We stack filled cartons on pallets by hand at the end of our packing lines, and the lifting is wearing people out.
We need a jointed-arm carton palletizing robot, complete with its gripper. The control cabinet, guarding, conveyors and pallets are bought separately.

1. Quantity: 400 robots a year.
2. It carries 80 kg, gripper included, with the wrist centre 2,100 mm from the turning axis.
3. Cartons measure 320 × 222 × 212 mm and weigh up to 15 kg. The lids are only taped: they cannot carry the weight, and take at most 250 N of pressure.
4. Pallets of 1,200 × 800 mm may stand anywhere round the robot, long side toward it and 800 mm from its turning axis. Stacks reach 1,500 mm above the floor. Cartons stand tight against their neighbours.
5. Cartons wait on 25 mm rollers at 56 mm pitch. The rollers end at the carton's near face and are open there to 15 mm below their tops.
6. It stacks eight cartons a minute.
7. It also lays cardboard sheets of up to 1 kg flat between the layers.
8. It is anchored to a concrete floor within 800 × 800 mm, and weighs no more than 800 kg in all.
9. If power or air fails, the arm must stay where it is and the carton must not fall.
10. Supplies are 400 V three-phase and air at 6 bar. Other tools will follow, so the tool face is ISO 9409-1-100-6-M8.
11. The hall is dry, at 5 to 40 °C.
12. One fitter with hand tools and a hoist must be able to change the wrist in the hall, with the arm's motors left in place.
13. Works cost: aim for 30,000 euros without the cabinet.

**Design reasoning**

**What the pallet and the sheets demand**

The usual palletizer has four axes and a linkage that keeps the tool face level. It saves two motors and two reducers. But a sheet must be picked up with something other than what lifts a carton, and under a face that always looks down the two would be in each other's way. With six axes the gripper can lie on its side and use a second tool there. Six axes it is.

The links are 150 mm out to the shoulder, 870 mm of lower arm, and a forearm 1,060 mm long that lies 210 mm above the elbow axis. From elbow to wrist centre that is √(1,060² + 210²) = 1,081 mm, so the reach is 150 + 870 + 1,081 = 2,101 mm.

The worst carton lies at the far top corner. Its centre is about 1,550 mm from the turning axis, and the flange may stand 86 mm further out. The wrist is then nearly 1,500 mm from the shoulder horizontally. With a 50 mm lift it is 2,020 mm above the floor. A shoulder at 540 mm, with the base on the floor, would need √(1,500² + 1,480²) = 2,110 mm of arm, and there are 1,951. A 480 mm pedestal raises the shoulder to 1,020 mm and brings the need down to 1,800. A longer arm would load every joint instead.

**Holding a carton that has no handle**

Side jaws need gaps in the stack, and suction would hang 15 kg on a taped lid. So five tines go under the carton and two pads steady it from above. A tine is 25.4 mm wide in a 31 mm gap between rollers. It reaches 155 mm under the carton, 44 mm past its middle, so at rest the carton stays on with the air off.

To set down, the fork draws back 160 mm while a fixed back plate holds the carton. The carton slides down the tines' bevels, 8 mm onto the stack. Nothing stands beside the carton or in front of it, but the fork needs about 240 mm behind it, and its suction cups need another 70 mm to one side there. Each layer is therefore filled so that this space is still free.

Carton and clamp put 147 + 200 N on the tines. At the tines' front screws that is 147 × 0.133 + 200 × 0.068 = 33 N m. Shared by five stainless sections of 25.4 × 7.9 mm, each less its countersunk hole, it makes about 40 MPa.

Servo slides would allow any stroke, but there is one carton size and a cost aim, so air cylinders do both moves. The clamp's 32 mm bore is regulated to 2.5 bar: 804 mm² × 0.25 = 201 N. The fork's 25 mm bore gives 295 N against about 60 N of carton drag. At 400 mm/s the 9 kg fork brings 0.7 J to each end and the cylinder adds 2.1 J, so shock absorbers rated 5.9 J stop it. Four suction cups on the side of the fork's upright take the sheets.

**Where the weight may sit**

80 kg is 785 N. At the wrist centre that is 1,530 N m about the shoulder. The links add about 1,870 (estimate), and a load centred 0.4 m beyond the wrist adds 314. That makes 3,710 N m for a J2 reducer rated 3,720. J3 is just as full. Three wrist motors of 3.6 kg at the wrist would add 3 × 35 × 1.08 = 113 N m to J3, which it does not have. They sit above the elbow axis, and J5 and J6 are driven by two shafts, one inside the other, through the hollow forearm.

The links from the lower arm to the tilting wrist are therefore cored aluminium, A356-T6. The turret is ductile iron and the base grey iron, because no joint has to lift them. At 400 a year sand casting suits all of them; die tooling would not pay, and milling from solid would waste most of the block. Castings have, as a rule, 1.5° of draft and 3 mm of stock on machined faces.

**Six joints, three motor sizes**

Each joint has a bought cycloidal reducer whose own bearings carry the link, at J5 together with a support bearing. With 80% for the reducer, 98% for a spur mesh and 97% for a bevel mesh, the continuous torques are:

- J1: 32 × 125 × 0.8 × 0.96 = 3,070 N m, for 2,900.
- J2: 32 × 160 × 0.8 = 4,100 N m, for 3,720.
- J3: 18.6 × 156 × 0.8 = 2,320 N m, for 1,700.
- J4: 3.2 × 144 × 0.8 × 0.96 = 354 N m, for 336.
- J5: 3.2 × 140 × 0.8 × 0.95 = 340 N m, for 336. 336 / 785 = 0.43 m; less the joint's own moving parts, that holds 80 kg at just over 0.4 m from the wrist centre.
- J6: over 210 N m, for 194, or 80 kg at 0.25 m off its axis.

J1 and J2 have the same type of 7.5 kW motor and the three wrist joints the same 1 kW type, which keeps purchase and spares simple.

J1 must swing 80 × 2.5² = 500 kg m² plus about 290 for the arm. Its peak of 7,300 N m gives 9 rad/s², so it reaches 180°/s in about 0.35 s.

J2 and J3 are bolted to the lower arm by twelve M16 and twelve M12 screws. An M16 of class 12.9 pulls about 139 kN onto 198 mm² under its head, or 700 MPa, which would crush A356. Rings of 450 HB plate lie under the heads.

**Gears that fit the price**

The spur wheels are mostly case-hardened 16MnCr5. Grinding the flanks after hardening would be quieter. The cost aim decides for finish-hobbing before it, with each tooth thinned to allow for growth and distortion. The J5 and J6 wheels are cut from tempered 42CrMo4 instead. Bevels are bought and set with shims.

**A wrist that unplugs**

Both forearm shafts are tubes that float 1 mm on splines. Aluminium outgrows steel by 11 × 10⁻⁶ × 618 mm × 50 K = 0.3 mm, so they never jam. The same splines let the wrist pull off with its adapter ring, once sixteen M6 screws are out. Cones on the shaft ends lead the tubes back in.

**Turning all the way round**

J1 turns ±180°, so a fixed stop would cost range. A dog swings either way and lies on a polyurethane pad about 1° past the range. In a crash it bends and is replaced. J2 and J3 meet buffers 0.5° past theirs.

Three cable bundles hang in a loop inside the pedestal and rise through a 70 mm sleeve on the J1 axis, so about 700 mm of each takes the twist. They continue in conduit with free loops at the shoulder, elbow and wrist. Power and signal inlets differ in size and cannot be swapped.

**Plates and bars for the gripper**

The gripper is mostly 6061 plate, bar and extrusion, laser- or plasma-cut or sawn, then drilled in jigs. It needs little tooling beyond those and is easily changed for another carton. It comes off the robot at four screws, once its air hose and cable are released.

**Building it up**

The order is pedestal and base, J1 reducer, turret with its gears, J2, lower arm, elbow, forearm, wrist, gripper, harness. J1's gear bearings are pressed on at the bench and slide into the turret and its gear cover, because the gears would hide their outer rings from a press. Grease nipples, most drains and the pairs of gauge holes for zeroing are reached from outside; the lower arm's drains lie behind its two hatch covers.

**Check against the brief**

1. Volume: processes chosen for 400 a year.
2. Reach: met, 2,101 mm. Payload: 80 kg isn't shown, as J2 and J3 come within about 1% of their rating on estimated link masses. The first arm must be weighed, and nothing more may go on it; if it is too heavy, its links must be lightened or those two reducers enlarged.
3. Carton: weight met, on the tines. At rest the lid sees about 215 of its 250 N with the clamp's own weight, but the clamp's blow as it lands isn't in that sum; it must be worked out, and the cylinder throttled to suit. The shoe's screw heads lie level with the pads and may mark a lid, so it needs thicker pads or lower heads.
4. Pallets: met, 1,800 of 1,951 mm used; cartons can touch.
5. Rollers: met, 2.8 mm each side of a tine and 7 mm below it, once conveyor and robot are lined up to suit.
6. Eight a minute: to be tested. At J1's full acceleration a carton 1.6 m out pushes sideways with 15 × 9 × 1.6 = 216 N, and at full speed outward with 15 × 3.14² × 1.6 = 237 N. Only friction holds it, at a coefficient of 0.4 about 0.4 × (347 + 200) = 219 N. With a carton aboard the controller therefore keeps J1 to 120°/s and 5 rad/s², which makes √(105² + 120²) = 160 N. That half turn takes 1.9 s and the empty one back 1.35 s; with gripping and approaches they come to about 6.6 s of the 7.5.
7. Sheets: four cups of 45 N hold 1 kg easily. They stand in one line, so droop is to be tested.
8. Floor and mass: met, 700 × 700 mm and 713 kg (555 arm, 140 pedestal, 18 gripper; the last two estimated). The eight anchors have yet to be worked out for the hall's concrete.
9. Failure: missed as it stands, for a carton in mid-swing or just set down. All six motors have brakes, whose hold is to be tested. Without current, springs rest the valves with the clamp shut and the fork under the carton, and a check valve in each valve's feed holds both there when the air fails. But when the power fails, or an emergency stop takes the torque off, J1 stops on its brake alone. From 120°/s the carton slides if that stop is harder than √(219² − 105²) / (15 × 1.6) = 8 rad/s², and a brake as strong as the motor's 32 N m would give about 32 × 125 / (290 + 33 × 1.6²) = 11. J1's speed and braking with a carton aboard must still be worked out for this case and set from a slip test, which may cost cycle time. And if the power fails while the fork is drawn back, its valve's spring sends it in again: 247 N, on the rod's side of the piston, against the carton just set down, which friction holds with only about 219 N even under the clamp. At the pallet's edge that could push it off. The fork's valve must become one that keeps its position without current, with two solenoids instead of a spring; the second needs a ninth wire, and the tool cable and its plugs have eight, all in use.
10. Supplies: met; the motors' back EMF peaks at 355 V under the 400 V, and the cylinders are sized at 6 bar. Tool face: met, with the bolt circle, recess and dowel hole, and the standard's Ø125 rim on the front 8 mm. Behind that the flange stays Ø138 for its zero hole; at Ø138 right to the face, tools could centre only in the recess.
11. Temperature: the shafts' float covers it; grease and seals to be tested.
12. Wrist change: possible by layout; to be tried in the hall.
13. Cost: not costed; parts and hours must be added up against the 30,000 euros. Shared motors, hobbed gears, sand castings and air cylinders serve it.

Weak spots: hobbed gears run louder, which I accept. With this gripper the valve block can meet the forearm at J5 = 121°, so the controller must stop short of the joint's 125°. The conduit loops bend tightly at the ends of J3, J4 and the wrist. That stays open: their radii must be compared with what cables and hose allow, and the loops lengthened or the ranges cut where they fall short. J3's full 4,250 N m would put about 120 MPa in the elbow casting's chin, an estimate still to be tested. That one I can't accept: sand-cast A356-T6 endures only about 60 MPa in the long run, and a crack would drop the forearm. J3's drive is therefore limited to 4,250 × 60 / 120 = 2,125 N m, which slows heavy loads. Even so the chin has no margin, on an estimate: its stress must be properly calculated before release, and the casting thickened there if it needs it.

J1's stop on its brake alone and the fork's return against a carton just set down are still open, and the model that follows has no answer to them. No robot should be released before both are settled, the chin and the anchors are calculated, the limits for J1, J3 and J5 are set in the controller, and clamp and fork have held, once with the air off and once with the power off: a carton or the forearm could come down.

design.py (build123d, millimetres) builds the pieces and their assembly, and ends with product, the parts list, where each made piece names the folder of its shop programs. Its other words: bodies: what moves as one, the first standing still; joins: how the copies of a body hold; joints: a tree, each at 0 in the pose drawn; stops: copies that meet at the end of a range; couples: gears, screws, belts and cables; followers: pushed along until they touch; order: each copy with the way it comes from, and how far; show: about six seconds of the product at work; stands: false if it is held, hung or bolted down; mounted: what a wall, door or bench holds; pushed: stays until it is moved on; yearly: how many are made in a year; spec: the ratings, loads, sizes and flows of such a product; drives: what moves each axis; tools: tool points with their payload; harnesses: wires and cables with their ends, holds and runs, cut to length. Part 1 of 5:

FILE: design.py
"""Six-axis carton palletizing robot, 80 kg at 2,100 mm, on its pedestal, with a fork-and-clamp gripper.

Each link and what it carries is drawn in the link's own frame: x forward, y to the robot's left, z up.
"""
import math
from bisect import bisect
from functools import cache
from itertools import accumulate
from typing import NamedTuple

from build123d import *


X, Y, Z = Vector(1, 0, 0), Vector(0, 1, 0), Vector(0, 0, 1)
CUT = Mode.SUBTRACT
PITCH = {3: 0.5, 4: 0.7, 5: 0.8, 6: 1, 8: 1.25, 10: 1.5, 12: 1.75, 16: 2, 20: 2.5}
CLEARANCE = {3: 3.4, 4: 4.5, 5: 5.5, 6: 6.6, 8: 9, 10: 11, 12: 13.5, 16: 18}
HEAD = {3: (5.5, 2.5), 4: (7, 3), 5: (8.5, 4), 6: (10, 5), 8: (13, 6), 10: (16, 8), 12: (18, 10), 16: (24, 14)}  # ISO 4762: across, key
COUNTERBORE = {4: 8, 5: 10, 6: 11, 8: 15, 10: 18, 12: 20, 16: 25}
COUNTERSINK = {6: 13.44, 10: 22.4}  # ISO 10642
SLIP, TIGHT, SNUG = 0.04, 0.03, 0.01  # play of a pilot; interference of a hub, and of a bearing's ring
STOCK, DRAFT = 3, 1.5  # on sand castings
END_PLAY, FLOAT = 0.15, 1  # of a located shaft, and of one that only lies between two others
SHIM = 0.5  # DIN 988, behind a bevel: chosen from 0.1 to 1 thick to set its backlash
O_GROOVE = {2: (1.5, 2.65), 3: (2.5, 4)}  # depth and width by cord: squeezed 25 and 17 per cent
RELIEF = 8  # keeps a sheet's edge out of a bend
FLAT = 1.5  # depth of a driving flat
RUN_OUT = 5  # width of the recess behind a blind keyway


# ---------------------------------------------------------------- kinds of size

def polar(radius, degrees, about=(0, 0)):
    return about[0] + radius * math.cos(math.radians(degrees)), about[1] + radius * math.sin(math.radians(degrees))


def ring(count, circle, start=0):
    return [polar(circle / 2, start + 360 * k / count) for k in range(count)]


def grid(us, vs):
    return [(u, v) for u in us for v in vs]


def facing(way, x=0, y=0, z=0, turn=0):
    """The plane through x, y, z that looks that way, turned about its normal."""
    first = Y if way.X else X
    return Plane((x, y, z), first.rotate(Axis((0, 0, 0), way), turn), way)


class Bore(NamedTuple):
    """A hole from its mouth: "drill" (through), "flat" (flat-bottomed), "tap" or "ream"."""
    kind: str
    at: Vector
    along: Vector
    d: float
    depth: float
    countersink: float = 0
    fine: float = 0  # the pitch, if not coarse

    @property
    def core(self):
        """Diameter and depth of the drill that goes first."""
        if self.kind == "tap":
            pitch = self.fine or PITCH[self.d]
            return round(self.d - pitch, 1), self.depth + 2 * pitch
        return round(self.d - 0.14, 1) if self.kind == "ream" else self.d, self.depth


def bores(kind, face, points, d, depth, countersink=0):
    return [Bore(kind, face.from_local_coords(p), -face.z_dir, d, depth, countersink) for p in points]


class Bolts(NamedTuple):
    """Socket screws and dowels across a joint face that looks toward the heads."""
    face: Plane
    points: list
    d: int
    length: int
    grip: float
    sink: float = 0  # counterbore or spot face above the head's seat
    dowels: tuple = ()
    pin: int = 6  # dowel diameter; it is two diameters long
    through: float = 0  # thickness of a wall that is tapped right through
    flush: bool = False  # countersunk heads
    reamed: tuple = (0.02, -0.02)  # the dowels' holes over their size, on the heads' side and on the threads' side

    def on(self, plane):
        return self._replace(face=Plane(plane.location * self.face.location))

    def clear(self):
        top, under = self.face.offset(self.grip + self.sink), self.face.offset(self.grip)
        sunk = bores("flat", top, self.points, COUNTERBORE[self.d], self.sink) if self.sink else []
        pins = [Bore("ream", self.face.from_local_coords(p), self.face.z_dir, self.pin + self.reamed[0], self.pin + 1) for p in self.dowels]
        return sunk + bores("drill", under, self.points, CLEARANCE[self.d], self.grip, COUNTERSINK[self.d] if self.flush else 0) + pins

    def tapped(self):
        depth = (self.through or self.length - self.grip) + 2 * PITCH[self.d]
        return bores("tap", self.face, self.points, self.d, depth) + bores("ream", self.face, self.dowels, self.pin + self.reamed[1], self.pin + 1)

    def seats(self):
        return [self.face.location * Pos(*p, self.grip) for p in self.points]

    def pins(self):
        return [self.face.location * Pos(*p, -self.pin) for p in self.dowels]


class Seat(NamedTuple):
    """What a cutter clears above a floor: a diameter, or an outline. A spigot may stay in its middle; lead is the chamfer at its mouth, or on that spigot."""
    name: str
    floor: Plane
    shape: object
    height: float
    lead: float = 0
    spigot: float = 0


class ORing(NamedTuple):
    bore: float
    cord: int
    z: float

    @property
    def groove(self):
        """Its floor's diameter, and its two sides."""
        return self.bore, self.z - O_GROOVE[self.cord][1] / 2, self.z + O_GROOVE[self.cord][1] / 2


class Motor(NamedTuple):
    """AC servo with brake and absolute encoder. The flange lies on z = 0, the shaft points to -z and the sockets to +x."""
    name: str
    side: int
    corners: int
    flange: int
    pilot: float
    circle: int
    screw: tuple
    body: int
    shaft: int
    reach: int
    key: tuple  # width, height above the shaft
    end_screw: int
    stator: int
    brake: int
    length: int
    cap: int
    sockets: tuple  # where the power and the encoder socket lie: out from the axis, along it
    plug: int  # the power socket's thread
    kg: float

    @property
    def bolts(self):
        return Bolts(Plane.XY, ring(4, self.circle, 45), *self.screw, self.flange)

    @property
    def key_relief(self):
        """Across the recess in which the keyway of its pinion ends."""
        return math.ceil(2 * math.hypot(self.shaft + 2 * self.key[1] + 0.8, self.key[0])) / 2


class Reducer(NamedTuple):
    """Two-stage cycloidal reducer with its own main bearings. The output face lies on z = 0, the rest above it."""
    name: str
    ratio: int
    outer: int
    body: int
    output: int
    length: int
    flange: tuple
    case_ring: tuple  # count, circle, thread, screw length
    groups: tuple  # screws in each of the three groups, degrees between them, circle
    screw: tuple  # thread, length, grip in the link (0: the screws pass through the carrier)
    sun: int
    cranks: int  # radius at which they stand
    kg: float
    wall: float = 0  # the case goes in from the input side, and is drawn onto a wall this thick by screws from the output side
    washer: float = 0  # thickness of a pressure ring under the heads of the carrier's screws
    dowels: tuple = ()  # in the output face

    @property
    def case_bolts(self):
        count, circle, d, length = self.case_ring
        points, thickness = ring(count, circle, 180 / count), self.flange[1] - self.flange[0]
        if self.wall:  # the tilting body's bridge covers two of their places
            return Bolts(facing(-Z, z=self.flange[0]), [p for p in points if p[1] < 0.45 * circle], d, length, self.wall, 3, through=thickness)
        return Bolts(facing(-Z, z=self.flange[1]), points, d, length, thickness)

    @property
    def output_bolts(self):
        (count, step, circle), (d, length, grip) = self.groups, self.screw
        points = [polar(circle / 2, group + step * (k - (count - 1) / 2)) for group in (0, 120, 240) for k in range(count)]
        return Bolts(facing(-Z), points, d, length, grip + self.washer, dowels=self.dowels) if grip else Bolts(Plane.XY, points, d, length, self.length)

    @property
    def o_ring(self):
        """Seals the case in its seat."""
        cord = 3 if self.body > 200 else 2
        return ORing(self.body - 2 * O_GROOVE[cord][0], cord, self.flange[0] - 1.3 * cord if self.wall else self.flange[1] + 1.3 * cord)

    @property
    def levels(self):
        """Top of the planet gears, and the three faces of the two discs."""
        return [round(f * self.length) for f in (0.18, 0.4, 0.56, 0.72)]


class Spline(NamedTuple):
    """Involute spline that slides in a coupling on a tube's end. A cone on its own end and another in the coupling's mouth lead them together."""
    module: float
    teeth: int
    length: int
    neck: int  # room for the hob to run out
    tube: tuple  # diameter, wall
    coupling: tuple  # diameter, bore
    cones: tuple  # across the shaft's point, and across the coupling's mouth

    @property
    def reach(self):
        return self.neck + self.length

    @property
    def inside(self):
        """From the coupling's mouth to the tube's end, which stops on the shaft's cone."""
        return round(self.reach - (self.tube[0] - 2 * self.tube[1] - self.cones[0]) / 2 / math.tan(math.radians(30)), 1)

    def teeth_from(self, shoulder, way):
        return shoulder + self.neck if way > 0 else shoulder - self.reach

    def lands(self, shoulder, way):
        """The end of a shaft, beyond its shoulder."""
        under, over = self.module * (self.teeth - 3), tip(self.teeth, self.module)
        return ((under, shoulder + self.neck), (over, shoulder + self.reach)) if way > 0 else ((over, shoulder - self.neck), (under, shoulder))

    def relief(self, shoulder, way):
        """The neck's diameter, and its two sides."""
        return min(self.lands(shoulder, way))[0], *sorted((shoulder, shoulder + way * self.neck))


class Circlip(NamedTuple):
    """DIN 471."""
    shaft: int
    floor: float
    thickness: float
    back: float
    lug: float

    def groove(self, face, way):
        return self.floor, *sorted((face, face + way * (self.thickness + 0.1)))


class Inlet(NamedTuple):
    """Bulkhead housing of a heavy-duty connector, EN 175301-801, with its crimp contacts as (u, v, diameter) from number 1 on."""
    face: Plane
    length: int  # between its screws
    pins: list

    @property
    def cutout(self):
        return rectangle(9 - self.length / 2, self.length / 2 - 9, -17.5, 17.5, 2)

    @property
    def bolts(self):
        return Bolts(Plane.XY, grid((-self.length / 2, self.length / 2), (-16, 16)), 4, 10, 4, through=PANEL_T)


def tip(teeth, module):
    return module * (teeth + 2)


def meshed(way, driver_turn, driver_teeth, teeth):
    """How far a gear is turned so that it meshes with a driver from which it lies that way."""
    return way + 180 + (180 + (way - driver_turn) * driver_teeth) / teeth


def rectangle(u0, u1, v0, v1, radius=0):
    return [(u0, v0, radius), (u1, v0, radius), (u1, v1, radius), (u0, v1, radius)]


def mirrored(half):
    """An outline that is symmetric about its first axis."""
    return half + [(p[0], -p[1], *p[2:]) for p in half[::-1] if p[1]]


def steps(start, *lands, lead=0.5, inside=False, ends_only=False):
    """One side of a turned profile, as (diameter, z), from lands (diameter, up to z); every outer corner has a chamfer."""
    way, least, points = (-1 if inside else 1), (math.inf if ends_only else 2 * lead), []
    for k, (d, end) in enumerate(lands):
        small = d - 2 * lead * way
        points += [(small, start), (d, start + lead)] if d and (k == 0 or (d - lands[k - 1][0]) * way > least) else [(d, start)]
        points += [(d, end - lead), (small, end)] if d and (k == len(lands) - 1 or (d - lands[k + 1][0]) * way > least) else [(d, end)]
        start = end
    return points


def coned(side, d, way=1):
    """Gives the upper (way 1) or lower end of a turned profile a 30 degree lead-in that runs out at this diameter."""
    *rest, (full, _), (_, end) = side[::way]
    return [*rest, (full, round(end - way * abs(full - d) / 2 / math.tan(math.radians(30)), 2)), (d, end)][::way]


def broach_hole(d, start, end):
    """What is turned of a bore that is then broached with a driving flat; its chamfers lead the shaft in all round."""
    mouth, hole = d + 0.6, d - 2 * FLAT - 0.4
    return [(mouth, start), (hole, start + (mouth - hole) / 2), (hole, end - (mouth - hole) / 2), (mouth, end)]


class Turned(NamedTuple):
    """Outside and inside of a turned piece, both as (diameter, z) with z rising."""
    outside: list
    inside: list = []

    @property
    def profile(self):
        return self.outside + (self.inside or [(0, self.outside[0][1]), (0, self.outside[-1][1])])[::-1]


# ---------------------------------------------------------------- axes and pose

PEDESTAL = 480
SHOULDER_X, SHOULDER_Z = 150, 540
LOWER_ARM = 870
ELBOW_RISE, FOREARM = 210, 1060  # 1,080 from the elbow axis to the wrist centre
WRIST_OUT, TOOL_FACE = 170, 195  # from the wrist centre to the J6 output and to the tool flange's face
SWING, LEAN, DROOP, HAND_TURN = 30, 18, 41, 130
# The forearm stands 210 above the elbow axis and would meet the lower arm at J3 = 90; the tilting body would meet the neck at J5 = 128.
RANGES = {"J1": (-180, 180), "J2": (-105, 140), "J3": (-155, 85), "J4": (-360, 360), "J5": (-125, 125), "J6": (-360, 360)}
POSE = {"J1": SWING, "J2": LEAN, "J3": DROOP - LEAN, "J4": 0, "J5": 90 - DROOP, "J6": 90 - HAND_TURN}

FLOOR = Rot(0, 0, 180)
BASE = FLOOR * Pos(0, 0, PEDESTAL)
TURRET = BASE * Rot(0, 0, SWING)
ARM = TURRET * Pos(SHOULDER_X, 0, SHOULDER_Z) * Rot(0, LEAN, 0)
ELBOW = ARM * Pos(0, 0, LOWER_ARM) * Rot(0, POSE["J3"], 0)
FORE = ELBOW * Pos(0, 0, ELBOW_RISE)
WRIST = FORE * Pos(FOREARM, 0, 0)
TILT = WRIST * Rot(0, POSE["J5"], 0)
HAND = TILT * Pos(TOOL_FACE, 0, 0) * Rot(0, -90, 0) * Rot(0, 0, HAND_TURN)

# ---------------------------------------------------------------- motors and reducers

BIG = Motor("AC servo motor 400 V 7.5 kW at 4000 rpm, 32 N m and 26 A at stall, 74 V per 1000 rpm, to 5000 rpm, with 24 V brake and absolute encoder",
            180, 230, 18, 114.3, 200, (12, 35), 164, 35, 48, (10, 3), 8, 135, 180, 208, 90, ((100, 105), (100, 158)), 40, 23)
MID = BIG._replace(name="AC servo motor 400 V 4.4 kW at 3500 rpm, 18.6 N m and 14 A at stall, 80 V per 1000 rpm, to 4500 rpm, with 24 V brake and absolute encoder",
                   body=156, stator=100, brake=144, length=174, cap=84, sockets=((96, 74), (96, 123)), plug=23, kg=17)
SMALL = Motor("AC servo motor 400 V 1 kW at 3000 rpm, 3.2 N m and 2.8 A, 69 V per 1000 rpm, to 5000 rpm, with 24 V brake, absolute encoder and oil seal",
              80, 104, 8, 70, 90, (6, 20), 76, 16, 40, (5, 2), 5, 100, 135, 160, 66, ((48, 22), (48, 52)), 17, 3.6)

R1 = Reducer("hollow cycloidal reducer 350, 50 to 1, 3100 N m", 50, 350, 285, 244, 95, (35, 65), (16, 320, 12, 50), (3, 16, 210), (16, 45, 20), 106, 85, 54)
R2 = Reducer("cycloidal reducer 295, 160 to 1, 3720 N m", 160, 295, 253, 216, 112, (27, 55), (24, 274, 10, 45), (4, 19, 160), (16, 55, 25), 26, 47, 43, washer=6.35)
R3 = Reducer("cycloidal reducer 245, 156 to 1, 1700 N m", 156, 245, 206, 174, 90, (20, 42), (12, 226, 10, 40), (4, 16, 140), (12, 45, 22), 26, 44, 23, washer=6.35)
R4 = Reducer("hollow cycloidal reducer 214, sealed, 36 to 1, 490 N m", 36, 214, 172, 140, 68, (17, 37), (16, 194, 8, 35), (3, 18, 114), (8, 90, 0), 48, 45, 11)
R5 = Reducer("cycloidal reducer 162, 57 to 1, 410 N m", 57, 162, 132, 110, 58, (22, 36), (16, 148, 6, 25), (4, 15, 90), (6, 70, 0), 24, 31, 6, wall=14)
R6 = Reducer("cycloidal reducer 158, 50 to 1, 245 N m", 50, 158, 126, 104, 48, (32, 42), (12, 143, 6, 20), (2, 30, 80), (8, 25, 13), 16, 27, 4.2, dowels=((24, 0),))
PILOT = 3  # depth to which a link's recess centres on a carrier
NEEDLE, NEEDLE_SEAL, THRUST_WASHER = (15, 21, 12), (15, 21, 3), (15.2, 24, 2)
NEEDLE_SEAT, ALLOY_SEAT = NEEDLE[1] - 0.02, NEEDLE[1] - 0.03  # for a drawn cup: N6 in steel, R6 in aluminium
BALL_BEARING = 12, 28, 8
JOURNAL = BALL_BEARING[0] + SNUG

# ---------------------------------------------------------------- pedestal and base

FOOT_SIDE, FOOT_T, TOP_SIDE, TOP_T = 700, 19.05, 480, 31.3
COLUMN_SIDE, COLUMN_WALL, COLUMN_R = 355.6, 6.35, 16
COLUMN_LENGTH = PEDESTAL - FOOT_T - TOP_T
FOOT_WINDOW, TOP_WINDOW = 260, 320  # the harness hangs through the upper one
ANCHORS, ANCHOR_D = grid((-305, 305), (-305, -110, 110, 305)), 24
GUSSET, GUSSET_T = [(12, 0), (150, 0), (150, 20), (20, 200), (0, 200), (0, 12)], 9.53

BASE_SIDE, BASE_FOOT, BASE_BACK = 456, 38, -290
J1_OUT = facing(-Z, z=255)
BASE_TOP, BASE_WELL = J1_OUT.origin.Z - R1.flange[1], 146
BASE_BARREL = [(0, 10), (424, 10), (422, 42, 6), (408, 48, 10), (398, BASE_TOP + STOCK, 22), (R1.body - 4, BASE_TOP + STOCK), (R1.body - 8, BASE_WELL + STOCK, 4), (0, BASE_WELL + STOCK)]
BASE_ROOM = [(0, -10), (330, -10), (338, 130, 16), (0, 130)]
BASE_BOX, BASE_WINDOW = (118, 180), rectangle(-96, 96, 22, 158, 14)  # connector box at the back: half width, height
BASE_RIB = [(190, 30), (296, 30), (194, 160), (190, 160)]
BASE_BOLTS = Bolts(Plane.XY, grid((-200, 200), (-155, 155)) + grid((-155, 155), (-200, 200)), 16, 60, 35, 6, ((205, -110), (-110, 205)), 12, TOP_T)
# Four M20 eye bolts, DIN 580, lift the folded arm with its pedestal, and come out once it stands
EYES, EYE_BOSS, EYE_THREAD = [facing(Z, *at, 80) for at in grid((-198, 198), (-198, 198))], 48, (20, 34)
PANEL, PANEL_T = facing(-X, BASE_BACK, turn=180), 6.35  # connector plate
PANEL_OUTLINE = rectangle(-113, 113, 6, 174, 8)
PANEL_BOLTS = Bolts(PANEL, grid((-105, 105), (30, 90, 150)), 5, 16, PANEL_T)
# Size 24B takes six modules: 4 x 40 A for each of J1 to J3, two of 8 x 16 A for J4 to J6, one of 17 x 10 A for brakes and fan; its frame has two earths.
# The signal inlet is a size 6B with 24 contacts, so neither of the controller's plugs fits the other's place.
MODULES = [(grid((0,), (-12, -4, 4, 12)), 4)] * 3 + [(grid((-3.5, 3.5), (-12, -4, 4, 12)), 2.5)] * 2 + [(grid((-4.5, 4.5), range(-12, 14, 5)) + grid((0,), range(-10, 11, 5)), 1.6)]
POWER_PINS = [(14.7 * (k - 2.5) + u, v, d) for k, (contacts, d) in enumerate(MODULES) for u, v in contacts] + [(u, 0, 4) for u in (50, -50)]
INLETS = {"Power": Inlet(facing(-X, BASE_BACK - PANEL_T, 26, 62, turn=180), 130, POWER_PINS),
          "Signal": Inlet(facing(-X, BASE_BACK - PANEL_T, -70, 66, turn=-90), 70, [(u - 0.5, v + 0.5, 1.6) for u, v in grid(range(-12, 14, 5), range(-8, 8, 5))])}
# The lowest cable clamps stand on a shelf behind the connector plate: they are closed outside the base, and slide in and out with the plate.
SHELF, SHELF_T, SHELF_W, SHELF_X = facing(Z, z=36.7), 12.7, 152.4, (BASE_BACK, -116)
SHELF_BOLTS = Bolts(PANEL, grid((-40, 0, 40), (SHELF.origin.Z - SHELF_T / 2,)), 6, 20, PANEL_T)
EARTH_BAR = Bolts(SHELF, grid((-225,), range(63, -50, -16)), 5, 12, 1, through=SHELF_T)  # the shelf has a screw for each earth wire
AIR_INLET, TOOL_INLET, BULKHEAD_HOLE = (78, 119), (78, 143), 16.5
BOARD_SIZE, BOARD_T, BOARD_AT, STANDOFF = (120, 56), 1.6, (-28, 120), 10
BOARD_HOLES = grid((-55, 55), (-23, 23))
BOARD = facing(X, BASE_BACK + STANDOFF, -BOARD_AT[0], BOARD_AT[1])
BOARD_BOLTS = Bolts(BOARD, BOARD_HOLES, 3, 6, BOARD_T)
BATTERY, BATTERY_NOZZLE, NOZZLE_D = facing(-X, BASE_BACK - PANEL_T, -14, 128, turn=180), (24, 0), 8  # outside, so that its cells are changed with the controller on
BATTERY_BOLTS = Bolts(BATTERY, [(0, -24), (0, 24)], 4, 8, 3, through=PANEL_T)

SLEEVE_D, SLEEVE_BORE = 80, 70  # keeps the cables off the centre gear
SLEEVE_TRACK = 175, 192  # induction-hardened and ground for the turret's seal
SLEEVE = Turned(coned(steps(-14, (SLEEVE_D - SLIP, 0), (112, 5), (SLEEVE_D + 1, SLEEVE_TRACK[0]), (SLEEVE_D, SLEEVE_TRACK[1]), lead=1), 75.5), steps(-14, (SLEEVE_BORE, SLEEVE_TRACK[1]), lead=1, inside=True))
SLEEVE_AT, SLEEVE_RING = facing(Z, z=BASE_WELL), ORing(SLEEVE_D - 2 * O_GROOVE[2][0], 2, -8)
SLEEVE_BOLTS = Bolts(Plane.XY, ring(4, 98, 45), 5, 12, 5)
SLEEVE_FOOT = SLEEVE_AT.offset(SLEEVE.outside[0][1]).reverse()

# ---------------------------------------------------------------- turret

TABLE_PARTING, TABLE_TOP, HUMP_TOP = 296, 324, 340
TABLE = [(158, 249), (290, 249, 8), (320, 280, 14), (420, 288, 6), (424, TABLE_PARTING), (416, 312, 14), (376, TABLE_TOP, 20), (190, TABLE_TOP, 4), (176, HUMP_TOP, 6), (0, HUMP_TOP), (0, 316), (154, 316, 4)]
TABLE_RIM, RIM_ARC = [(262, 320), (360, 320), (302, 365, 12), (270, 365, 8)], (-62, 30)  # guards the cables in front
EAR_R, EAR_IN, EAR_OUT, EAR_ROUND, EAR_FOOT = 154, 75, 165, 30, 196
TABLE_GROOVE, GROOVE_ARC = [(196, TABLE_PARTING + 1, 5), (254, TABLE_PARTING + 1, 5), (258, 330), (193, 330)], (-158, 44)
EAR_POCKET = [(12, 305, 6), (172, 305, 6), (202, 384, 12), (100, 390, 30), (12, 445, 8)]  # cored from the arm's side
EAR_WEB = rectangle(104, 210, EAR_IN - 12, EAR_IN + 20, 8)  # shuts the pocket's front half to a box and ties it to the table's rim, against J1's torque
EAR_BLEND, BLEND_ARC, HEEL_R = [(404, 313), (350, 337, 40), (338, 395), (300, 395), (300, 313)], (50, 82), 145  # the ear flares into the table, and round its heel
EAR_LUG = rectangle(126, 174, 104, 146, 6), 728  # cross-drilled for the shackle that lifts the casting
EAR_NIPPLE = Plane(Pos(SHOULDER_X, 133, SHOULDER_Z) * Rot(0, 18, 0) * Pos(0, 0, EAR_R))  # greases J2
J1_CLOCK = -126
J1_CARRIER = facing(-Z, z=J1_OUT.origin.Z, turn=J1_CLOCK)
J1_MODULE, CENTRE_TEETH, IDLER_TEETH, J1_PINION_TEETH = 2.5, 60, 56, 24
J1_GEAR_Z, J1_GEAR_W, GEAR_FLOOR, GEAR_CEILING = 295, 20, 292, 318
IDLER_AT = polar(J1_MODULE * (CENTRE_TEETH + IDLER_TEETH) / 2, IDLER_WAY := 150)
J1_MOTOR_AT = polar(J1_MODULE * (IDLER_TEETH + J1_PINION_TEETH) / 2, PINION_WAY := 108, IDLER_AT)
COVER_SEAT, COVER_T, STOOL_H = 323, 16, 76
GEAR_ROOM = ((*IDLER_AT, 76), (*J1_MOTOR_AT, 40))
GEAR_COVER = ((*IDLER_AT, 93), (*J1_MOTOR_AT, 72))
COVER_BOLTS = Bolts(facing(Z, z=COVER_SEAT), [polar(85, a, IDLER_AT) for a in (-95, -140, 175, 35)] + [polar(64, a, J1_MOTOR_AT) for a in (65, 150)], 6, 20, 9, 7,
                    (polar(85, -165, IDLER_AT), polar(64, 108, J1_MOTOR_AT)))
STOOL_AT, STOOL_D, STOOL_FLANGE = facing(Z, *J1_MOTOR_AT, COVER_SEAT + COVER_T), 112, 20
STOOL_OUTLINE = rectangle(-BIG.side / 2, BIG.side / 2, -BIG.side / 2, BIG.side / 2, 22)
STOOL_BOLTS = Bolts(Plane.XY, ring(4, 92), 8, 70, 58, STOOL_H - 58 - 5, through=COVER_T)
J1_MOTOR = STOOL_AT.offset(STOOL_H)
CENTRE_GEAR = Turned(steps(0, (tip(CENTRE_TEETH, J1_MODULE), J1_GEAR_W)), steps(0, (R1.sun, PILOT), (84, J1_GEAR_W), inside=True))
CENTRE_BOLTS = Bolts(facing(Z, z=PILOT), ring(8, 96), 5, 20, 11, 6)
IDLER_BEARING = 20, 42, 12
GEAR_FOOT = -15, (IDLER_BEARING[0] + SNUG, -3), (26, 0)  # idler and pinion each stand in a bearing in the gear room's floor
# Their bearings are pressed on at the bench, and the outer rings slide into H7 seats in turret and cover. There a wave washer on a shim loads the idler's pair
GEAR_SEAT = IDLER_BEARING[1] + SNUG
IDLER_SHOULDER, WAVE_WASHER, WAVE_HIGH, WAVE_FREE = 26, (35, 41.6, 0.5), 2, 4
IDLER_END = IDLER_SHOULDER + IDLER_BEARING[2]
IDLER_ROOF = J1_GEAR_Z + IDLER_END + WAVE_HIGH + SHIM
IDLER = Turned(steps(*GEAR_FOOT, (tip(IDLER_TEETH, J1_MODULE), J1_GEAR_W), (26, IDLER_SHOULDER), (IDLER_BEARING[0] + SNUG, IDLER_END)))
IDLER_TURN = meshed(IDLER_WAY, 0, CENTRE_TEETH, IDLER_TEETH)
# The pinion stays in the turret under its seal. The motor's keyed shaft plugs into it, and a set screw, reached through a plug in the stool, takes up the play.
J1_PINION_TOP, J1_SHAFT_END = (J1_MOTOR.origin.Z - J1_GEAR_Z - below for below in (6, BIG.reach))
J1_PINION = Turned(steps(*GEAR_FOOT, (tip(J1_PINION_TEETH, J1_MODULE), J1_GEAR_W), (50, J1_PINION_TOP)), steps(GEAR_FOOT[0], (0, J1_SHAFT_END - FLOAT), (BIG.shaft, J1_PINION_TOP), inside=True))
J1_KEY_RELIEF = BIG.key_relief, J1_SHAFT_END - FLOAT, J1_SHAFT_END - FLOAT + RUN_OUT
J1_PINION_TURN = 128 + (meshed(PINION_WAY, IDLER_TURN, IDLER_TEETH, J1_PINION_TEETH) - 128) % (360 / J1_PINION_TEETH)
J1_SET_SCREW, SET_SCREW = facing(Y, 0, BIG.shaft / 2, J1_SHAFT_END + 15), (6, 8)
STOOL_PLUG = Plane(Rot(0, 0, J1_PINION_TURN) * facing(Y, 0, STOOL_D / 2, J1_GEAR_Z + J1_SET_SCREW.origin.Z - STOOL_AT.origin.Z).location)
J2_OUT = facing(Y, y=EAR_IN - R2.flange[1])
J2_CASE = facing(Y, SHOULDER_X, J2_OUT.origin.Y, SHOULDER_Z)
J2_MOTOR = facing(Y, SHOULDER_X, EAR_OUT, SHOULDER_Z, turn=135)
MOTOR_SEAL, SLEEVE_SEAL = (50, 72, 8), (80, 100, 10)  # DIN 3760

# A funnel that turns with the turret leads the bundles out of the sleeve. A hood shuts it, and squeezes a split grommet round the end of each conduit
HOOD_X, HOOD_HALF, HOOD_WALL, GROMMET, GROMMET_RIB = (-50, 44), 72, 4, (16, 30, 29), (rectangle(-3.5, 3.5, -12, 12, 3.4), 1.5)
HOOD_OUTLINE, HOOD_FOOT = rectangle(*HOOD_X, -HOOD_HALF, HOOD_HALF, 4), facing(Z, z=HUMP_TOP + HOOD_WALL)
FUNNEL_BORE, FUNNEL_FLARE, FUNNEL_NECK = 60, 8, 8
GROMMETS = {name: facing(Z, x, side * (HOOD_HALF - GROMMET[0] / 2), HOOD_FOOT.origin.Z, turn=side * 90) for name, x, side in (("Shoulder", -30, 1), ("Arm", -14, -1), ("Tool", 22, -1))}
HOOD_BOLTS = Bolts(facing(Z, z=HUMP_TOP), [(-39, -64), (22, 64)], 5, 50, GROMMET[2] + 2 * HOOD_WALL)

DUCT_T, DUCT_R = 3.04, 3.2
DUCT_FRONT, DUCT_BACK, DUCT_HALF, DUCT_Y, DUCT_FOOT = 161, 76, 80, (EAR_OUT, 346), (124, 54)  # from the shoulder axis
DUCT_LIP = 140
FAN_SIDE, FAN_T, FAN_Y, FAN_OPENING = 120, 38, 268, 116
FAN = facing(X, SHOULDER_X + DUCT_FRONT - DUCT_T, FAN_Y, SHOULDER_Z)
FAN_BOLTS = Bolts(Plane.XY, grid((-52.5, 52.5), (-52.5, 52.5)), 4, 12, DUCT_T + 1.6)
FAN_BACK, FAN_BACK_BOLTS = facing(-Z, z=-FAN_T), FAN_BOLTS._replace(length=8, grip=FAN_BOLTS.grip - DUCT_T)  # a second guard
DUCT_BOLTS = Bolts(facing(Y, SHOULDER_X, EAR_OUT, SHOULDER_Z), grid((86, 114), (-63, 63)), 6, 12, DUCT_T)

# ---------------------------------------------------------------- lower arm

# along the arm, right to left, front to back, fullness, parting
ARM_ROWS = [(30, -116, 66, -140, 136, 5, 0), (110, -118, 68, -116, 112, 5, 0), (200, -120, 69, -101, 99, 5, 0), (340, -120, 70, -97, 95, 5, 0), (470, -118, 70, -94, 92, 4.5, 0),
            (525, -116, 61, -93, 91, 4.5, 0), (580, -113, 35, -92, 90, 4.5, 0), (650, -110, 13, -92, 90, 4.5, 0), (750, -106, 9, -98, 96, 4.5, 0), (845, -104, 8, -118, 116, 4.5, 0)]
ARM_PLANE, ARM_WALL = Plane((0, 0, 0), Z, -X), 20
J3_OUT = facing(Y, y=-25)
J3_CARRIER = facing(Y, y=J3_OUT.origin.Y, z=LOWER_ARM)
ARM_HUBS = [(0, 314, -128, EAR_IN - 3, R2, J2_OUT), (LOWER_ARM, 266, -114, 14, R3, J3_CARRIER)]  # along the arm, diameter, right face, left face
HATCH, HATCH_COVER, HATCH_T = 214, 242, 3.04  # way in to the carrier's screws
RING_W = 31  # pressure rings keep the heads of those screws out of the aluminium
HATCH_BOLTS = Bolts(Plane.XY, ring(6, 229), 5, 12, HATCH_T)
HATCHES = [facing(-Y, 0, right, z) for z, _, right, *_ in ARM_HUBS]
STOP_PAD = facing(X, 120, 10, 48), rectangle(-27, 27, -26, 26, 6), 36
ARM_BOSSES = [(382, EAR_IN - 3), (600, 34)]  # tapped bosses on the left face: along the arm, their face

# ---------------------------------------------------------------- elbow

ELBOW_IN, ELBOW_OUT = J3_OUT.origin.Y + R3.flange[1], 124
ELBOW_DRUM = [(0, ELBOW_IN - 6), (252, ELBOW_IN - 6), (254, 84, 40), (225, ELBOW_OUT + 6), (0, ELBOW_OUT + 6)]
ELBOW_WELL = [(0, 0), (R3.body - 6, 0), (R3.body - 6, 78, 10), (150, 96, 10), (56, 100, 5), (56, 140), (0, 140)]
# The chin carries the whole forearm. Its top runs out under the J4 reducer in front, and through a wide radius into the plate face behind
CHIN_ROWS = [(10, 22, 116, -116, 100, 3.5, 20), (65, 22, 117, -104, 102, 3.8, 45), (96, 21, 118, -82, 106, 4.2, 76), (112, 21, 118, -66, 120, 4.2, 92), (118, 21, 118, -60, 146, 4.2, 98),
             (160, 22, 116, 0, 170, 4, 125), (194, 24, 112, 60, 174, 3.8, 140), (221, 27, 96, 102, 170, 3.5, 145)]
CHIN_HAUNCH = [(-14, 116, 10), (30, 80, 10), (96, 90, 10), (140, 142, 10), (-14, 142, 10)]  # splays its sides into the snout and the gear room's floor
CHIN_CORE = [(0, 0), (40, 0, 18), (44, 130), (0, 130)], Plane((130, 70, 36), Y, (0.3, 0, 1))  # down its middle from the gear room
J3_MOTOR = facing(Y, y=ELBOW_OUT, turn=225)
J4_OUT = facing(-X, 262)
J4_CASE = facing(-X, J4_OUT.origin.X, 0, ELBOW_RISE)
ELBOW_FRONT, BOX_BACK, BOX_FRONT, BOX_WALL = J4_OUT.origin.X - R4.flange[1], 115, 202, 13
SNOUT = [(0, 119), (222, 120, 8), (215, ELBOW_FRONT + STOCK, 2), (0, ELBOW_FRONT + STOCK)]
BOX_OUTLINE = [(-77, 162, 30), (-44, 131, 30), (135, 131, 30), (227, 178, 30), (227, 278, 30), (135, 324, 30), (30, 324, 30), (-77, 258, 30)]
BOX_ROOM = [(-61, 169, 14), (-37, 147, 14), (131, 147, 14), (211, 188, 14), (211, 268, 14), (131, 308, 14), (35, 308, 14), (-61, 249, 14)]
BOX_STEPS = ([(80, 208, 6), (146, 208, 6), (146, 190, 6), (196, 190, 6), (196, 256, 6), (80, 256, 6)], 8), (rectangle(158, 190, 212, 250, 6), 16)
MOTOR_LUG = rectangle(84, 120, -142, -80, 8)  # under the J3 motor
PLATE_T = 15.88
PLATE_BACK = BOX_BACK - PLATE_T
PLATE_OUTLINE = [(-116, 131, 10), (135, 131, 10), (156, 100, 10), (190, 100, 10), *BOX_OUTLINE[3:], (-116, 250, 10)]
PLATE_BOLTS = Bolts(facing(-X, BOX_BACK), [(y, -z) for y, z in [(-69, 178), (-50, 265), (-20, 139), (30, 139), (130, 139), (219, 199), (219, 257), (124, 316), (42, 316)]], 6, 30, PLATE_T, 0, ((5, -139), (219, -228)), through=16)
POSTS, POST_LENGTH = [(168, 162), (152, 290), (37, 220)], 168
POST = Turned(steps(-14, (6, -2.5), (4.6, 0), (11.112, POST_LENGTH)))
POST_HOLES = bores("tap", facing(Z, z=POST_LENGTH), [(0, 0)], 6, 14)
GUARD, GUARD_T, GUARD_R = facing(-X, PLATE_BACK - POST_LENGTH), 3.04, 3.2
GUARD_Y, GUARD_Z, GUARD_FOLD = (29, 210), (140, 312), (72, 176)
GUARD_ROOF = [(RELIEF, GUARD_FOLD[0]), (44, 10, 10), (80, 10, 10), (80, GUARD_FOLD[1], 10), (RELIEF, GUARD_FOLD[1])]  # forward from its back, across
GUARD_BOLTS = Bolts(GUARD, [(y, -z) for y, z in POSTS], 6, 12, GUARD_T)

# The three wrist motors drive spur gears in one grease-filled room. Each has an oil seal on its shaft and an O-ring under its pilot.
MODULE, J4_IDLER_TEETH = 1.5, 54
PINION_TEETH, WHEEL_TEETH = {"J4": 24, "J5": 36, "J6": 38}, {"J4": 96, "J5": 90, "J6": 74}
GEAR_X, GEAR_W = {"J4": 167, "J5": 133, "J6": 117}, {"J4": 14, "J5": 10, "J6": 10}
MOTOR_WAYS = {"J4": 7, "J5": 35, "J6": -21}
MOTOR_AT = {j: polar(MODULE * ((PINION_TEETH[j] + WHEEL_TEETH[j]) / 2 + J4_IDLER_TEETH * (j == "J4")), way, (0, ELBOW_RISE)) for j, way in MOTOR_WAYS.items()}
WRIST_MOTORS = {j: facing(-X, PLATE_BACK, *MOTOR_AT[j], turn=turn) for j, turn in (("J4", 0), ("J5", 180), ("J6", 180))}
OIL_SEAL, PILOT_RING, PILOT_DEPTH, PINION_WAY_D = (16, 28, 4), ORing(66, 2, -3.75), 4.5, 64
BOSS_X = 183  # two bosses behind the steps of the room's front wall carry the J4 idler and the far end of the J4 pinion
J4_IDLER_BOSS, J4_PINION_BOSS = (facing(-X, BOSS_X, *at) for at in (polar(MODULE * (WHEEL_TEETH["J4"] + J4_IDLER_TEETH) / 2, MOTOR_WAYS["J4"], (0, ELBOW_RISE)), MOTOR_AT["J4"]))
HUB_D, HUB_X, SHAFT_END = 26, PLATE_BACK + 5, PLATE_BACK + SMALL.reach
KEY_RELIEFS = {j: (SMALL.key_relief, SHAFT_END - RUN_OUT - x, SHAFT_END - x) for j, x in GEAR_X.items()}
END_SCREWS = {"J4": (50, 175), "J5": (16, 143), "J6": (16, 143)}  # length, and where the head bears


def pinion_blank(j, beyond=(), counterbore=()):
    """A motor's pinion, with z = 0 behind its teeth; the lands beyond them are given along the forearm."""
    x = GEAR_X[j]
    outside = (HUB_D, x), (tip(PINION_TEETH[j], MODULE), x + GEAR_W[j]), *beyond
    inside = (SMALL.shaft, SHAFT_END), (CLEARANCE[SMALL.end_screw], END_SCREWS[j][1]), *counterbore
    return Turned(steps(HUB_X - x, *[(d, to - x) for d, to in outside]), steps(HUB_X - x, *[(d, to - x) for d, to in inside], inside=True, ends_only=True))


PINIONS = {"J4": pinion_blank("J4", [(NEEDLE[0], BOSS_X + NEEDLE[2])], [(COUNTERBORE[SMALL.end_screw], BOSS_X + NEEDLE[2])]),
           "J5": pinion_blank("J5"), "J6": pinion_blank("J6", [(HUB_D, END_SCREWS["J6"][1])])}
WHEEL_BORES, J5_HUB = {"J5": 28, "J6": 16}, (42, 22)  # these two wheels are cut from tempered bar; their flanks see 420 MPa at peak torque
WHEELS = {"J4": Turned(steps(0, (tip(WHEEL_TEETH["J4"], MODULE), GEAR_W["J4"])), steps(0, (32, GEAR_W["J4"] - PILOT), (R4.sun, GEAR_W["J4"]), inside=True)),
          "J5": Turned(steps(0, (tip(WHEEL_TEETH["J5"], MODULE), GEAR_W["J5"]), J5_HUB), broach_hole(WHEEL_BORES["J5"], 0, J5_HUB[1])),
          "J6": Turned(steps(0, (tip(WHEEL_TEETH["J6"], MODULE), GEAR_W["J6"])), broach_hole(WHEEL_BORES["J6"], 0, GEAR_W["J6"]))}
WHEEL_BOLTS = Bolts(facing(-Z, z=GEAR_W["J4"] - PILOT), ring(6, 41.6), 4, 16, 6.5, 4.5)
J5_SET_SCREW = facing(X, WHEEL_BORES["J5"] / 2 - FLAT - SLIP / 2, 0, 16)
# An idler runs on needles between two washers, on a pin that a screw draws into its seat.
IDLER_W, PIN_DEPTH = NEEDLE[2], 6
IDLER_FOOT = THRUST_WASHER[2] + END_PLAY
PIN_HEAD = IDLER_W + 2 * IDLER_FOOT
IDLER_PIN = Turned(steps(-PIN_DEPTH, (NEEDLE[0], PIN_HEAD), (THRUST_WASHER[1], PIN_HEAD + 3)))
PIN_BOLT = Bolts(facing(Z, z=-PIN_DEPTH), [(0, 0)], 6, 35, PIN_DEPTH + PIN_HEAD + 3, flush=True)


def idler_blank(teeth):
    return Turned(steps(0, (tip(teeth, MODULE), IDLER_W)), steps(0, (NEEDLE_SEAT, IDLER_W), inside=True))


# ---------------------------------------------------------------- forearm

FORE_ROOT, FORE_END, WRIST_FLANGE = J4_OUT.origin.X, 845, 875
FORE_SKIN = [(0, FORE_ROOT - 9), (152, FORE_ROOT - 9), (150, 292, 30), (128, 345, 200), (112, 640, 900), (112, 715, 60), (138, 770, 60), (142, 815, 20), (150, 826, 8), (150, FORE_END + 6), (0, FORE_END + 6)]
FORE_ROOM = [(0, 220), (40, 220), (40, 286, 6), (96, 292, 14), (106, 345, 30), (92, 640, 900), (92, 718, 60), (116, 773, 30), (116, 806, 10), (104, 820, 10), (104, 900), (0, 900)]
FORE_PAD = facing(Z, 330, 0, 56), rectangle(-36, 36, -26, 26, 8), 26  # for a valve or a bracket
FORE_BOSSES = [facing(Y, 772, 74), facing(Y, 802, 75), facing(Z, 790, 0, 73)]  # tapped for a conduit bracket
FORE_PILOT, NECK_PILOT = 110, 60
ROOT_BEARING, QUILL_SEAL = (30, 55, 9), (35, 52, 7)
ADAPTER_END, SEAL_DEPTH = WRIST_FLANGE - FORE_END + 5 - SLIP, QUILL_SEAL[2] + 2
ADAPTER = Turned(steps(-5, (FORE_PILOT - 2 * SLIP, 0), (150, 14), (124, WRIST_FLANGE - FORE_END), (NECK_PILOT - SLIP, ADAPTER_END)),
                 steps(-5, (44, ADAPTER_END - SEAL_DEPTH), (QUILL_SEAL[1], ADAPTER_END), inside=True))
ADAPTER_AT = facing(X, FORE_END)
ADAPTER_BOLTS = Bolts(Plane.XY, ring(16, 137), 6, 25, 14, dowels=(polar(64, 101.25),))
NECK_X = WRIST_FLANGE - FOREARM
NECK_BOLTS = Bolts(Plane.XY, ring(8, 108, 22.5), 8, 25, 12, dowels=((0, 40),))
# J5 and J6 each have a short shaft at the elbow, another in the wrist, and a tube that floats on their splines, so the wrist unplugs with its adapter.
# A ball bearing locates each J5 quill, and the J6 spindle runs in it on needles. The rear spindle ends in a bearing in the motor plate, which carries both wheels.
# The splines are kept out of the case, so that their teeth stay tough, and go together in MoS2 paste. Their cones catch a tube that hangs 5 off the axis.
J5_SPLINE, J6_SPLINE, SPLINE_PLAY = Spline(1, 32, 23, 12, (34.925, 2.1), (40, 30.2), (25.5, 37.5)), Spline(0.5, 27, 20, 8, (15.875, 2.1), (20, 12.7), (7.5, 17.5)), 0.03
TUBE_SOCKET = 10  # a coupling is broached right through, then welded on its tube
QUILL_CLIP, SPINDLE_CLIP = Circlip(30, 28.6, 1.5, 3.5, 5), Circlip(15, 14.3, 1, 2.2, 3.6)
QUILL_SEAT, QUILL_BODY, QUILL_BORE, TRACK = ROOT_BEARING[0] + SNUG, 29.5, 17, 12  # the seal runs on the track
BIG_BEVEL, SMALL_BEVEL = (2, 30, 10, 40), (1.5, 22, 7, 24)  # mitre pairs: module, teeth, face, back face from the apex
PINION_BORE, BEVEL_WHEEL_BORE, SMALL_BORE = 28, 20, 12  # H6, so that each is 0.02 to 0.03 tight on its ground seat
NECK_NEEDLE, NECK_NEEDLE_X, NECK_BEARING_X = (30, 37, 20), FOREARM - 62, WRIST_FLANGE + 5
NECK_SEAT = NECK_NEEDLE[1] - 0.04  # R6
QUILL_TIP, SPINDLE_TIP, BEVEL_SEAT = FOREARM - SMALL_BEVEL[3] - THRUST_WASHER[2], FOREARM - 11, FOREARM - BIG_BEVEL[3] - SHIM
J5_SHOULDERS = FORE_ROOT + ROOT_BEARING[2] + TRACK, NECK_BEARING_X - TRACK
QUILL_MOUTHS = J5_SHOULDERS[0] + J5_SPLINE.reach, J5_SHOULDERS[1] - J5_SPLINE.reach
J6_SHOULDERS = QUILL_MOUTHS[0] + 6, QUILL_MOUTHS[1] - 6
MOUTH = NEEDLE[2] + 1 + NEEDLE_SEAL[2]
NEEDLES_X = GEAR_X["J5"], QUILL_MOUTHS[0] - MOUTH, QUILL_MOUTHS[1] + MOUTH - NEEDLE[2], QUILL_TIP - NEEDLE[2]
SPINDLE_COLLAR, SPINDLE_CLIP_X = GEAR_X["J5"] - IDLER_FOOT, QUILL_MOUTHS[1] - IDLER_FOOT
REAR_QUILL = Turned(coned(steps(GEAR_X["J5"], (WHEEL_BORES["J5"] - SLIP, GEAR_X["J5"] + J5_HUB[1]), (QUILL_BODY, FORE_ROOT - 5), (QUILL_SEAT, FORE_ROOT + ROOT_BEARING[2]),
                                (QUILL_SEAL[0], J5_SHOULDERS[0]), *J5_SPLINE.lands(J5_SHOULDERS[0], 1), lead=0.3), J5_SPLINE.cones[0]),
                    steps(GEAR_X["J5"], (NEEDLE_SEAT, NEEDLES_X[0] + NEEDLE[2]), (QUILL_BORE, NEEDLES_X[1]), (NEEDLE_SEAT, QUILL_MOUTHS[0]), inside=True))
FRONT_QUILL = Turned(coned(steps(QUILL_MOUTHS[1], *J5_SPLINE.lands(J5_SHOULDERS[1], -1), (QUILL_SEAL[0], NECK_BEARING_X), (QUILL_SEAT, NECK_BEARING_X + ROOT_BEARING[2] + 1),
                                 (NECK_NEEDLE[0], BEVEL_SEAT), (PINION_BORE + TIGHT, QUILL_TIP), lead=0.3), J5_SPLINE.cones[0], -1),
                     steps(QUILL_MOUTHS[1], (NEEDLE_SEAT, NEEDLES_X[2] + NEEDLE[2]), (QUILL_BORE, NEEDLES_X[3]), (NEEDLE_SEAT, QUILL_TIP), inside=True))
REAR_SPINDLE = Turned(coned(steps(BOX_BACK - BALL_BEARING[2], (JOURNAL, BOX_BACK), (WHEEL_BORES["J6"] + TIGHT, GEAR_X["J6"] + GEAR_W["J6"]), (20, SPINDLE_COLLAR),
                                  (NEEDLE[0], J6_SHOULDERS[0]), *J6_SPLINE.lands(J6_SHOULDERS[0], 1), lead=0.3), J6_SPLINE.cones[0]))
FRONT_SPINDLE = Turned(coned(steps(J6_SHOULDERS[1] - J6_SPLINE.reach, *J6_SPLINE.lands(J6_SHOULDERS[1], -1), (NEEDLE[0], FOREARM - SMALL_BEVEL[3]), (SMALL_BORE + TIGHT, SPINDLE_TIP), lead=0.3),
                             J6_SPLINE.cones[0], -1))

REAR_GROOVE, FRONT_GROOVE, SPINDLE_GROOVE = QUILL_CLIP.groove(FORE_ROOT, -1), QUILL_CLIP.groove(NECK_BEARING_X + ROOT_BEARING[2], 1), SPINDLE_CLIP.groove(SPINDLE_CLIP_X, -1)

# ---------------------------------------------------------------- wrist

J5_OUT = facing(-Y, y=-42, turn=90)
J5_CARRIER = facing(-Y, y=J5_OUT.origin.Y, turn=60)  # the nose face lies between two groups of its screws
J6_OUT = facing(-X, WRIST_OUT)
WRIST_BARREL = [(0, -51), (120, -51), (120, -32, 2), (110, -29, 2), (108, 40, 16), (72, 47, 6), (58, 48, 2), (56, 67, 2), (0, 68)]
NECK_ROWS = [(NECK_X + 8, -45, 45, -42, 42, 2.2, 0), (-145, -41, 41, -36, 36, 2.8, 0), (-90, -40, 40, -35, 35, 3.2, 0), (-55, -40, 40, -36, 36, 3.2, 0), (-15, -39, 39, -42, 42, 3.2, 0)]
NECK_FLANGE = [(0, NECK_X - 6), (125, NECK_X - 6), (125, NECK_X + 14, 3), (92, NECK_X + 16, 6), (60, NECK_X + 40), (0, NECK_X + 40)]
WRIST_ROOM = [(0, NECK_X - 40), (48, NECK_X - 40), (48, NECK_X + 10, 20), (46, -82, 10), (30, -68, 6), (30, -37), (68, -37, 4), (68, 22, 14), (38, 34, 4), (38, 90), (0, 90)]
WRIST_THREADS = [Plane(Rot(0, way, 0) * facing(Z, 0, y, 54.6).location) for way, y in ((12, 18), (46, 30))]  # for a conduit clip
NOSE_D, NOSE_X, NOSE_BORE = 68, 48, 46
NOSE_CAP = Turned([(NOSE_BORE - 2, -8), (NOSE_BORE + 3 * TIGHT, -6), (NOSE_BORE + 3 * TIGHT, 0), (64, 0), (64, 3), (56, 3), (56, 5), (44, 8)])
# Each cross shaft gets its bevel and bearings on the bench; the bevel then passes through the inner bearing's seat.
CROSS_BEARING, BEVEL_WAY, TILT_BEARING, TILT_SEAL = (17, 40, 12), 36, (50, 65, 7), (50, 65, 8)
SIDE_IN, SIDE_OUT, SIDE_COVER_OUT = 50, 76, 102
SPIGOT_END = SIDE_IN + TILT_SEAL[2] + TILT_BEARING[2]
# A hardened and ground sleeve on the housing's spigot carries the seal's lip and the support bearing; its press fit widens it to g6. That bearing and the cross shafts'
# outer ones are pressed on the bench and slide at their other rings, so the side plate goes on by hand; two threads jack it off its dowels
SPIGOT_D, SPIGOT_ROOT, TILT_TRACK, TRACK_END = 46, SIDE_IN - 2, TILT_BEARING[0] - 0.04, SPIGOT_END + 2
SEAL_SLEEVE = Turned(coned(steps(SPIGOT_ROOT, (TILT_TRACK, TRACK_END), lead=0.3), 47.7), steps(SPIGOT_ROOT, (SPIGOT_D, TRACK_END), lead=0.3, inside=True))
CROSS_Y = 35, SPIGOT_END + 1  # the cross shafts' bearings; the side plate holds both outer ones, and takes the bevels' thrust
SIDE_HUB_Y, SIDE_GEAR_Y = CROSS_Y[1] + BALL_BEARING[2], SIDE_OUT + IDLER_FOOT
SIDE_FLOOR, CROSS_END = SIDE_HUB_Y + END_PLAY, SIDE_GEAR_Y + IDLER_W - 0.5
SIDE_TEETH, SIDE_IDLER_TEETH, SIDE_BORE = 24, 34, BALL_BEARING[0]
IDLE_X = MODULE * (SIDE_TEETH + SIDE_IDLER_TEETH)
CROSS_SHAFT = Turned(steps(11, (SMALL_BORE + TIGHT, SMALL_BEVEL[3] + SHIM), (CROSS_BEARING[0] + SNUG, CROSS_Y[0] + CROSS_BEARING[2]), (21, 56), (15, CROSS_Y[1]), (JOURNAL, SIDE_HUB_Y), (SIDE_BORE - SLIP, CROSS_END)))
SIDE_GEAR = Turned(steps(SIDE_HUB_Y - SIDE_GEAR_Y, (17, 0), (tip(SIDE_TEETH, MODULE), IDLER_W)), broach_hole(SIDE_BORE, SIDE_HUB_Y - SIDE_GEAR_Y, IDLER_W))
END_WASHER = 5.3, 15, 1.2
SIDE_GEAR_BOLT = Bolts(facing(Z, z=CROSS_END), [(0, 0)], 5, 10, SIDE_GEAR_Y + IDLER_W + END_WASHER[2] - CROSS_END)
SIDE_IDLER_BOSS = facing(Y, IDLE_X / 2, SIDE_OUT)
DRUM_D, DRUM_END = 186, -108
DRUM = [(0, DRUM_END - 6), (DRUM_D, DRUM_END - 6), (DRUM_D, -50, 4), (0, -40)]
TILT_FACE = WRIST_OUT - R6.flange[1]
TILT_CONE = [(0, 64), (40, 65, 4), (116, 91), (160, 106, 8), (160, TILT_FACE + 6), (0, TILT_FACE + 6)]
BRIDGE = mirrored([(62, 0), (63, 18, 6), (90, 56, 10), (112, 58, 4), (114, 0)])
DRUM_CAP = Turned([(R5.outer + 1, -3), (R5.outer + 2 - 0.1, -2.5), (R5.outer + 2 - 0.1, 0), (DRUM_D, 0), (DRUM_D, 7), (178, 11), (150, 17), (110, 20)], steps(-3, (140, 8), (0, 20), inside=True))
DRUM_CAP_AT = facing(-Y, y=DRUM_END)
DRUM_BOLTS = Bolts(Plane.XY, ring(6, 174, 30), 4, 12, 5, 10)
SIDE_OUTLINE = mirrored([(115, 30, 14), (70, 52, 14), (-28, 52, 14), (-52, 26, 14)])
SIDE_BOLTS = Bolts(facing(Y, y=SIDE_IN), [(77, -26), (77, 26), (104, -21), (104, 21)], 6, 30, SIDE_OUT - SIDE_IN - 9, 9, ((91, -33), (91, 33)))
SIDE_COVER_BOLTS = Bolts(facing(Y, y=SIDE_OUT), grid((-22, 64), (-42, 42)), 5, 30, 19, SIDE_COVER_OUT - SIDE_OUT - 18)
SIDE_ROOM, SIDE_ROOM_DEPTH = mirrored([(IDLE_X + 22, 17, 16), (IDLE_X / 2, 33, 30), (-24, 30, 20)]), 21.5
TOOL_T = TOOL_FACE - WRIST_OUT
TOOL_FLANGE = Turned(steps(0, (125, 8), (138, TOOL_T + PILOT), lead=1), steps(0, (63, 6), (0, TOOL_T), (R6.output, TOOL_T + PILOT), inside=True))  # ISO 9409-1-100-6-M8
J6_CARRIER = facing(Z, z=TOOL_T)

# ---------------------------------------------------------------- gripper, for cartons of up to 15 kg

SPACER_T, HEAD_T = 16, 9.53
SPACER = Turned(steps(-SPACER_T, (160, 0), (63 - 2 * SLIP, 5), lead=1), steps(-SPACER_T, (40, 5), inside=True))
HEAD_Z = -SPACER_T - HEAD_T
HAND_HALF, HEAD_LEFT, HEAD_RIGHT = 164, -85, 25.5
HAND_BOLTS = Bolts(facing(-Z), ring(6, 100), 8, 20, 7.5, SPACER_T - 7.5, (polar(50, 30),), 8, reamed=(-0.02, 0.01))  # the dowel is pressed into the adapter; the flange has ISO 9409-1's 8 H7
# The adapter stays on the robot. The gripper comes off it in one piece, at four screws that a driver reaches between the tines
HEAD_BOLTS, DRIVER_HOLE = Bolts(facing(-Z, z=-SPACER_T), grid((-56, 56), (-36, 36)), 8, 25, HEAD_T, 0, ((-68, 0), (68, 0)), through=SPACER_T), 16
HEAD_DOWEL_HOLE = 6.1  # room for the scatter of the two dowels' distance
CHEEK_T, CHEEK_H, CHEEK_GROOVE, END_T = 19.05, 50.8, (8, 4, 16), 6.35  # the grooves' width, depth and distance from the middle
CHEEK_X, CHEEK_Y, CHEEK_Z = (HEAD_LEFT + END_T, HEAD_RIGHT), HAND_HALF - CHEEK_T / 2, HEAD_Z - CHEEK_H / 2
CHEEK_ENDS = grid((-CHEEK_Y, CHEEK_Y), (-16, 16))
END_FACE, END_WINDOWS = facing(-X, CHEEK_X[0], 0, CHEEK_Z), grid(range(-60, 61, 40), (-12, 12))
END_BOLTS = Bolts(END_FACE, CHEEK_ENDS, 6, 16, END_T)
DECK_Z = HEAD_Z - CHEEK_H - HEAD_T
DECK_BOLTS = Bolts(facing(-Z, z=HEAD_Z), grid((-52, -8), (-CHEEK_Y, CHEEK_Y)), 6, 70, CHEEK_H + HEAD_T, through=HEAD_T)

# The fork hangs on two ball carriages under the head plate, and a plain cylinder between them draws it, with stroke to spare at both ends
FORK_STROKE, FORK_SPARE, GUIDE_X, GUIDE_Y, GUIDE_SIDE = 160, 2.5, (-78, 147), 70, 15
GUIDES = [facing(-Z, 0, side * GUIDE_Y, HEAD_Z) for side in (-1, 1)]
GUIDE_BOLTS = Bolts(Plane.XY, grid(range(-70, 111, 60), (0,)), 4, 16, 9.7, 5.3, through=HEAD_T)
CARRIAGE, CARRIAGE_BLOCK, CARRIAGE_GAP, CARRIAGE_X = (61.4, 34, 28), 39.4, 4.3, -46
HEAD_OUTLINE = [(GUIDE_X[1], GUIDE_Y + 12, 6), (90, GUIDE_Y + 12, 10), (90, HAND_HALF, 4), (HEAD_LEFT, HAND_HALF), (HEAD_LEFT, -HAND_HALF), (HEAD_RIGHT, -HAND_HALF),
                (HEAD_RIGHT, -GUIDE_Y - 12, 10), (GUIDE_X[1], -GUIDE_Y - 12, 6)]
HEAD_WINDOWS = 80, rectangle(14, 72, 100, 144, 10)  # under the adapter and the valves
FORK_BODY, FORK_BORE, FORK_ROD, FORK_PISTON, ROD_END = (50, 40, 204), 25, 10, (12, 24), 210 + FORK_SPARE
FORK_Z = HEAD_Z - FORK_BODY[1] / 2
FORK_CYLINDER, FORK_PORTS, FORK_SWITCH = facing(X, GUIDE_X[0], 0, FORK_Z), [(7, 22), (197, 6)], 160  # on its underside: along it, and the fitting's height
FORK_BOLTS = Bolts(facing(-Y, y=FORK_BODY[1] / 2), grid((-19, 19), (23, 181)), 5, 45, 36, FORK_BODY[1] - 36, through=HEAD_T)
SLIDE_T, SLIDE_TOP, LUG_X, LUG_SIDE = 15.88, HEAD_Z - CARRIAGE[2], GUIDE_X[0] + ROD_END, 19.05
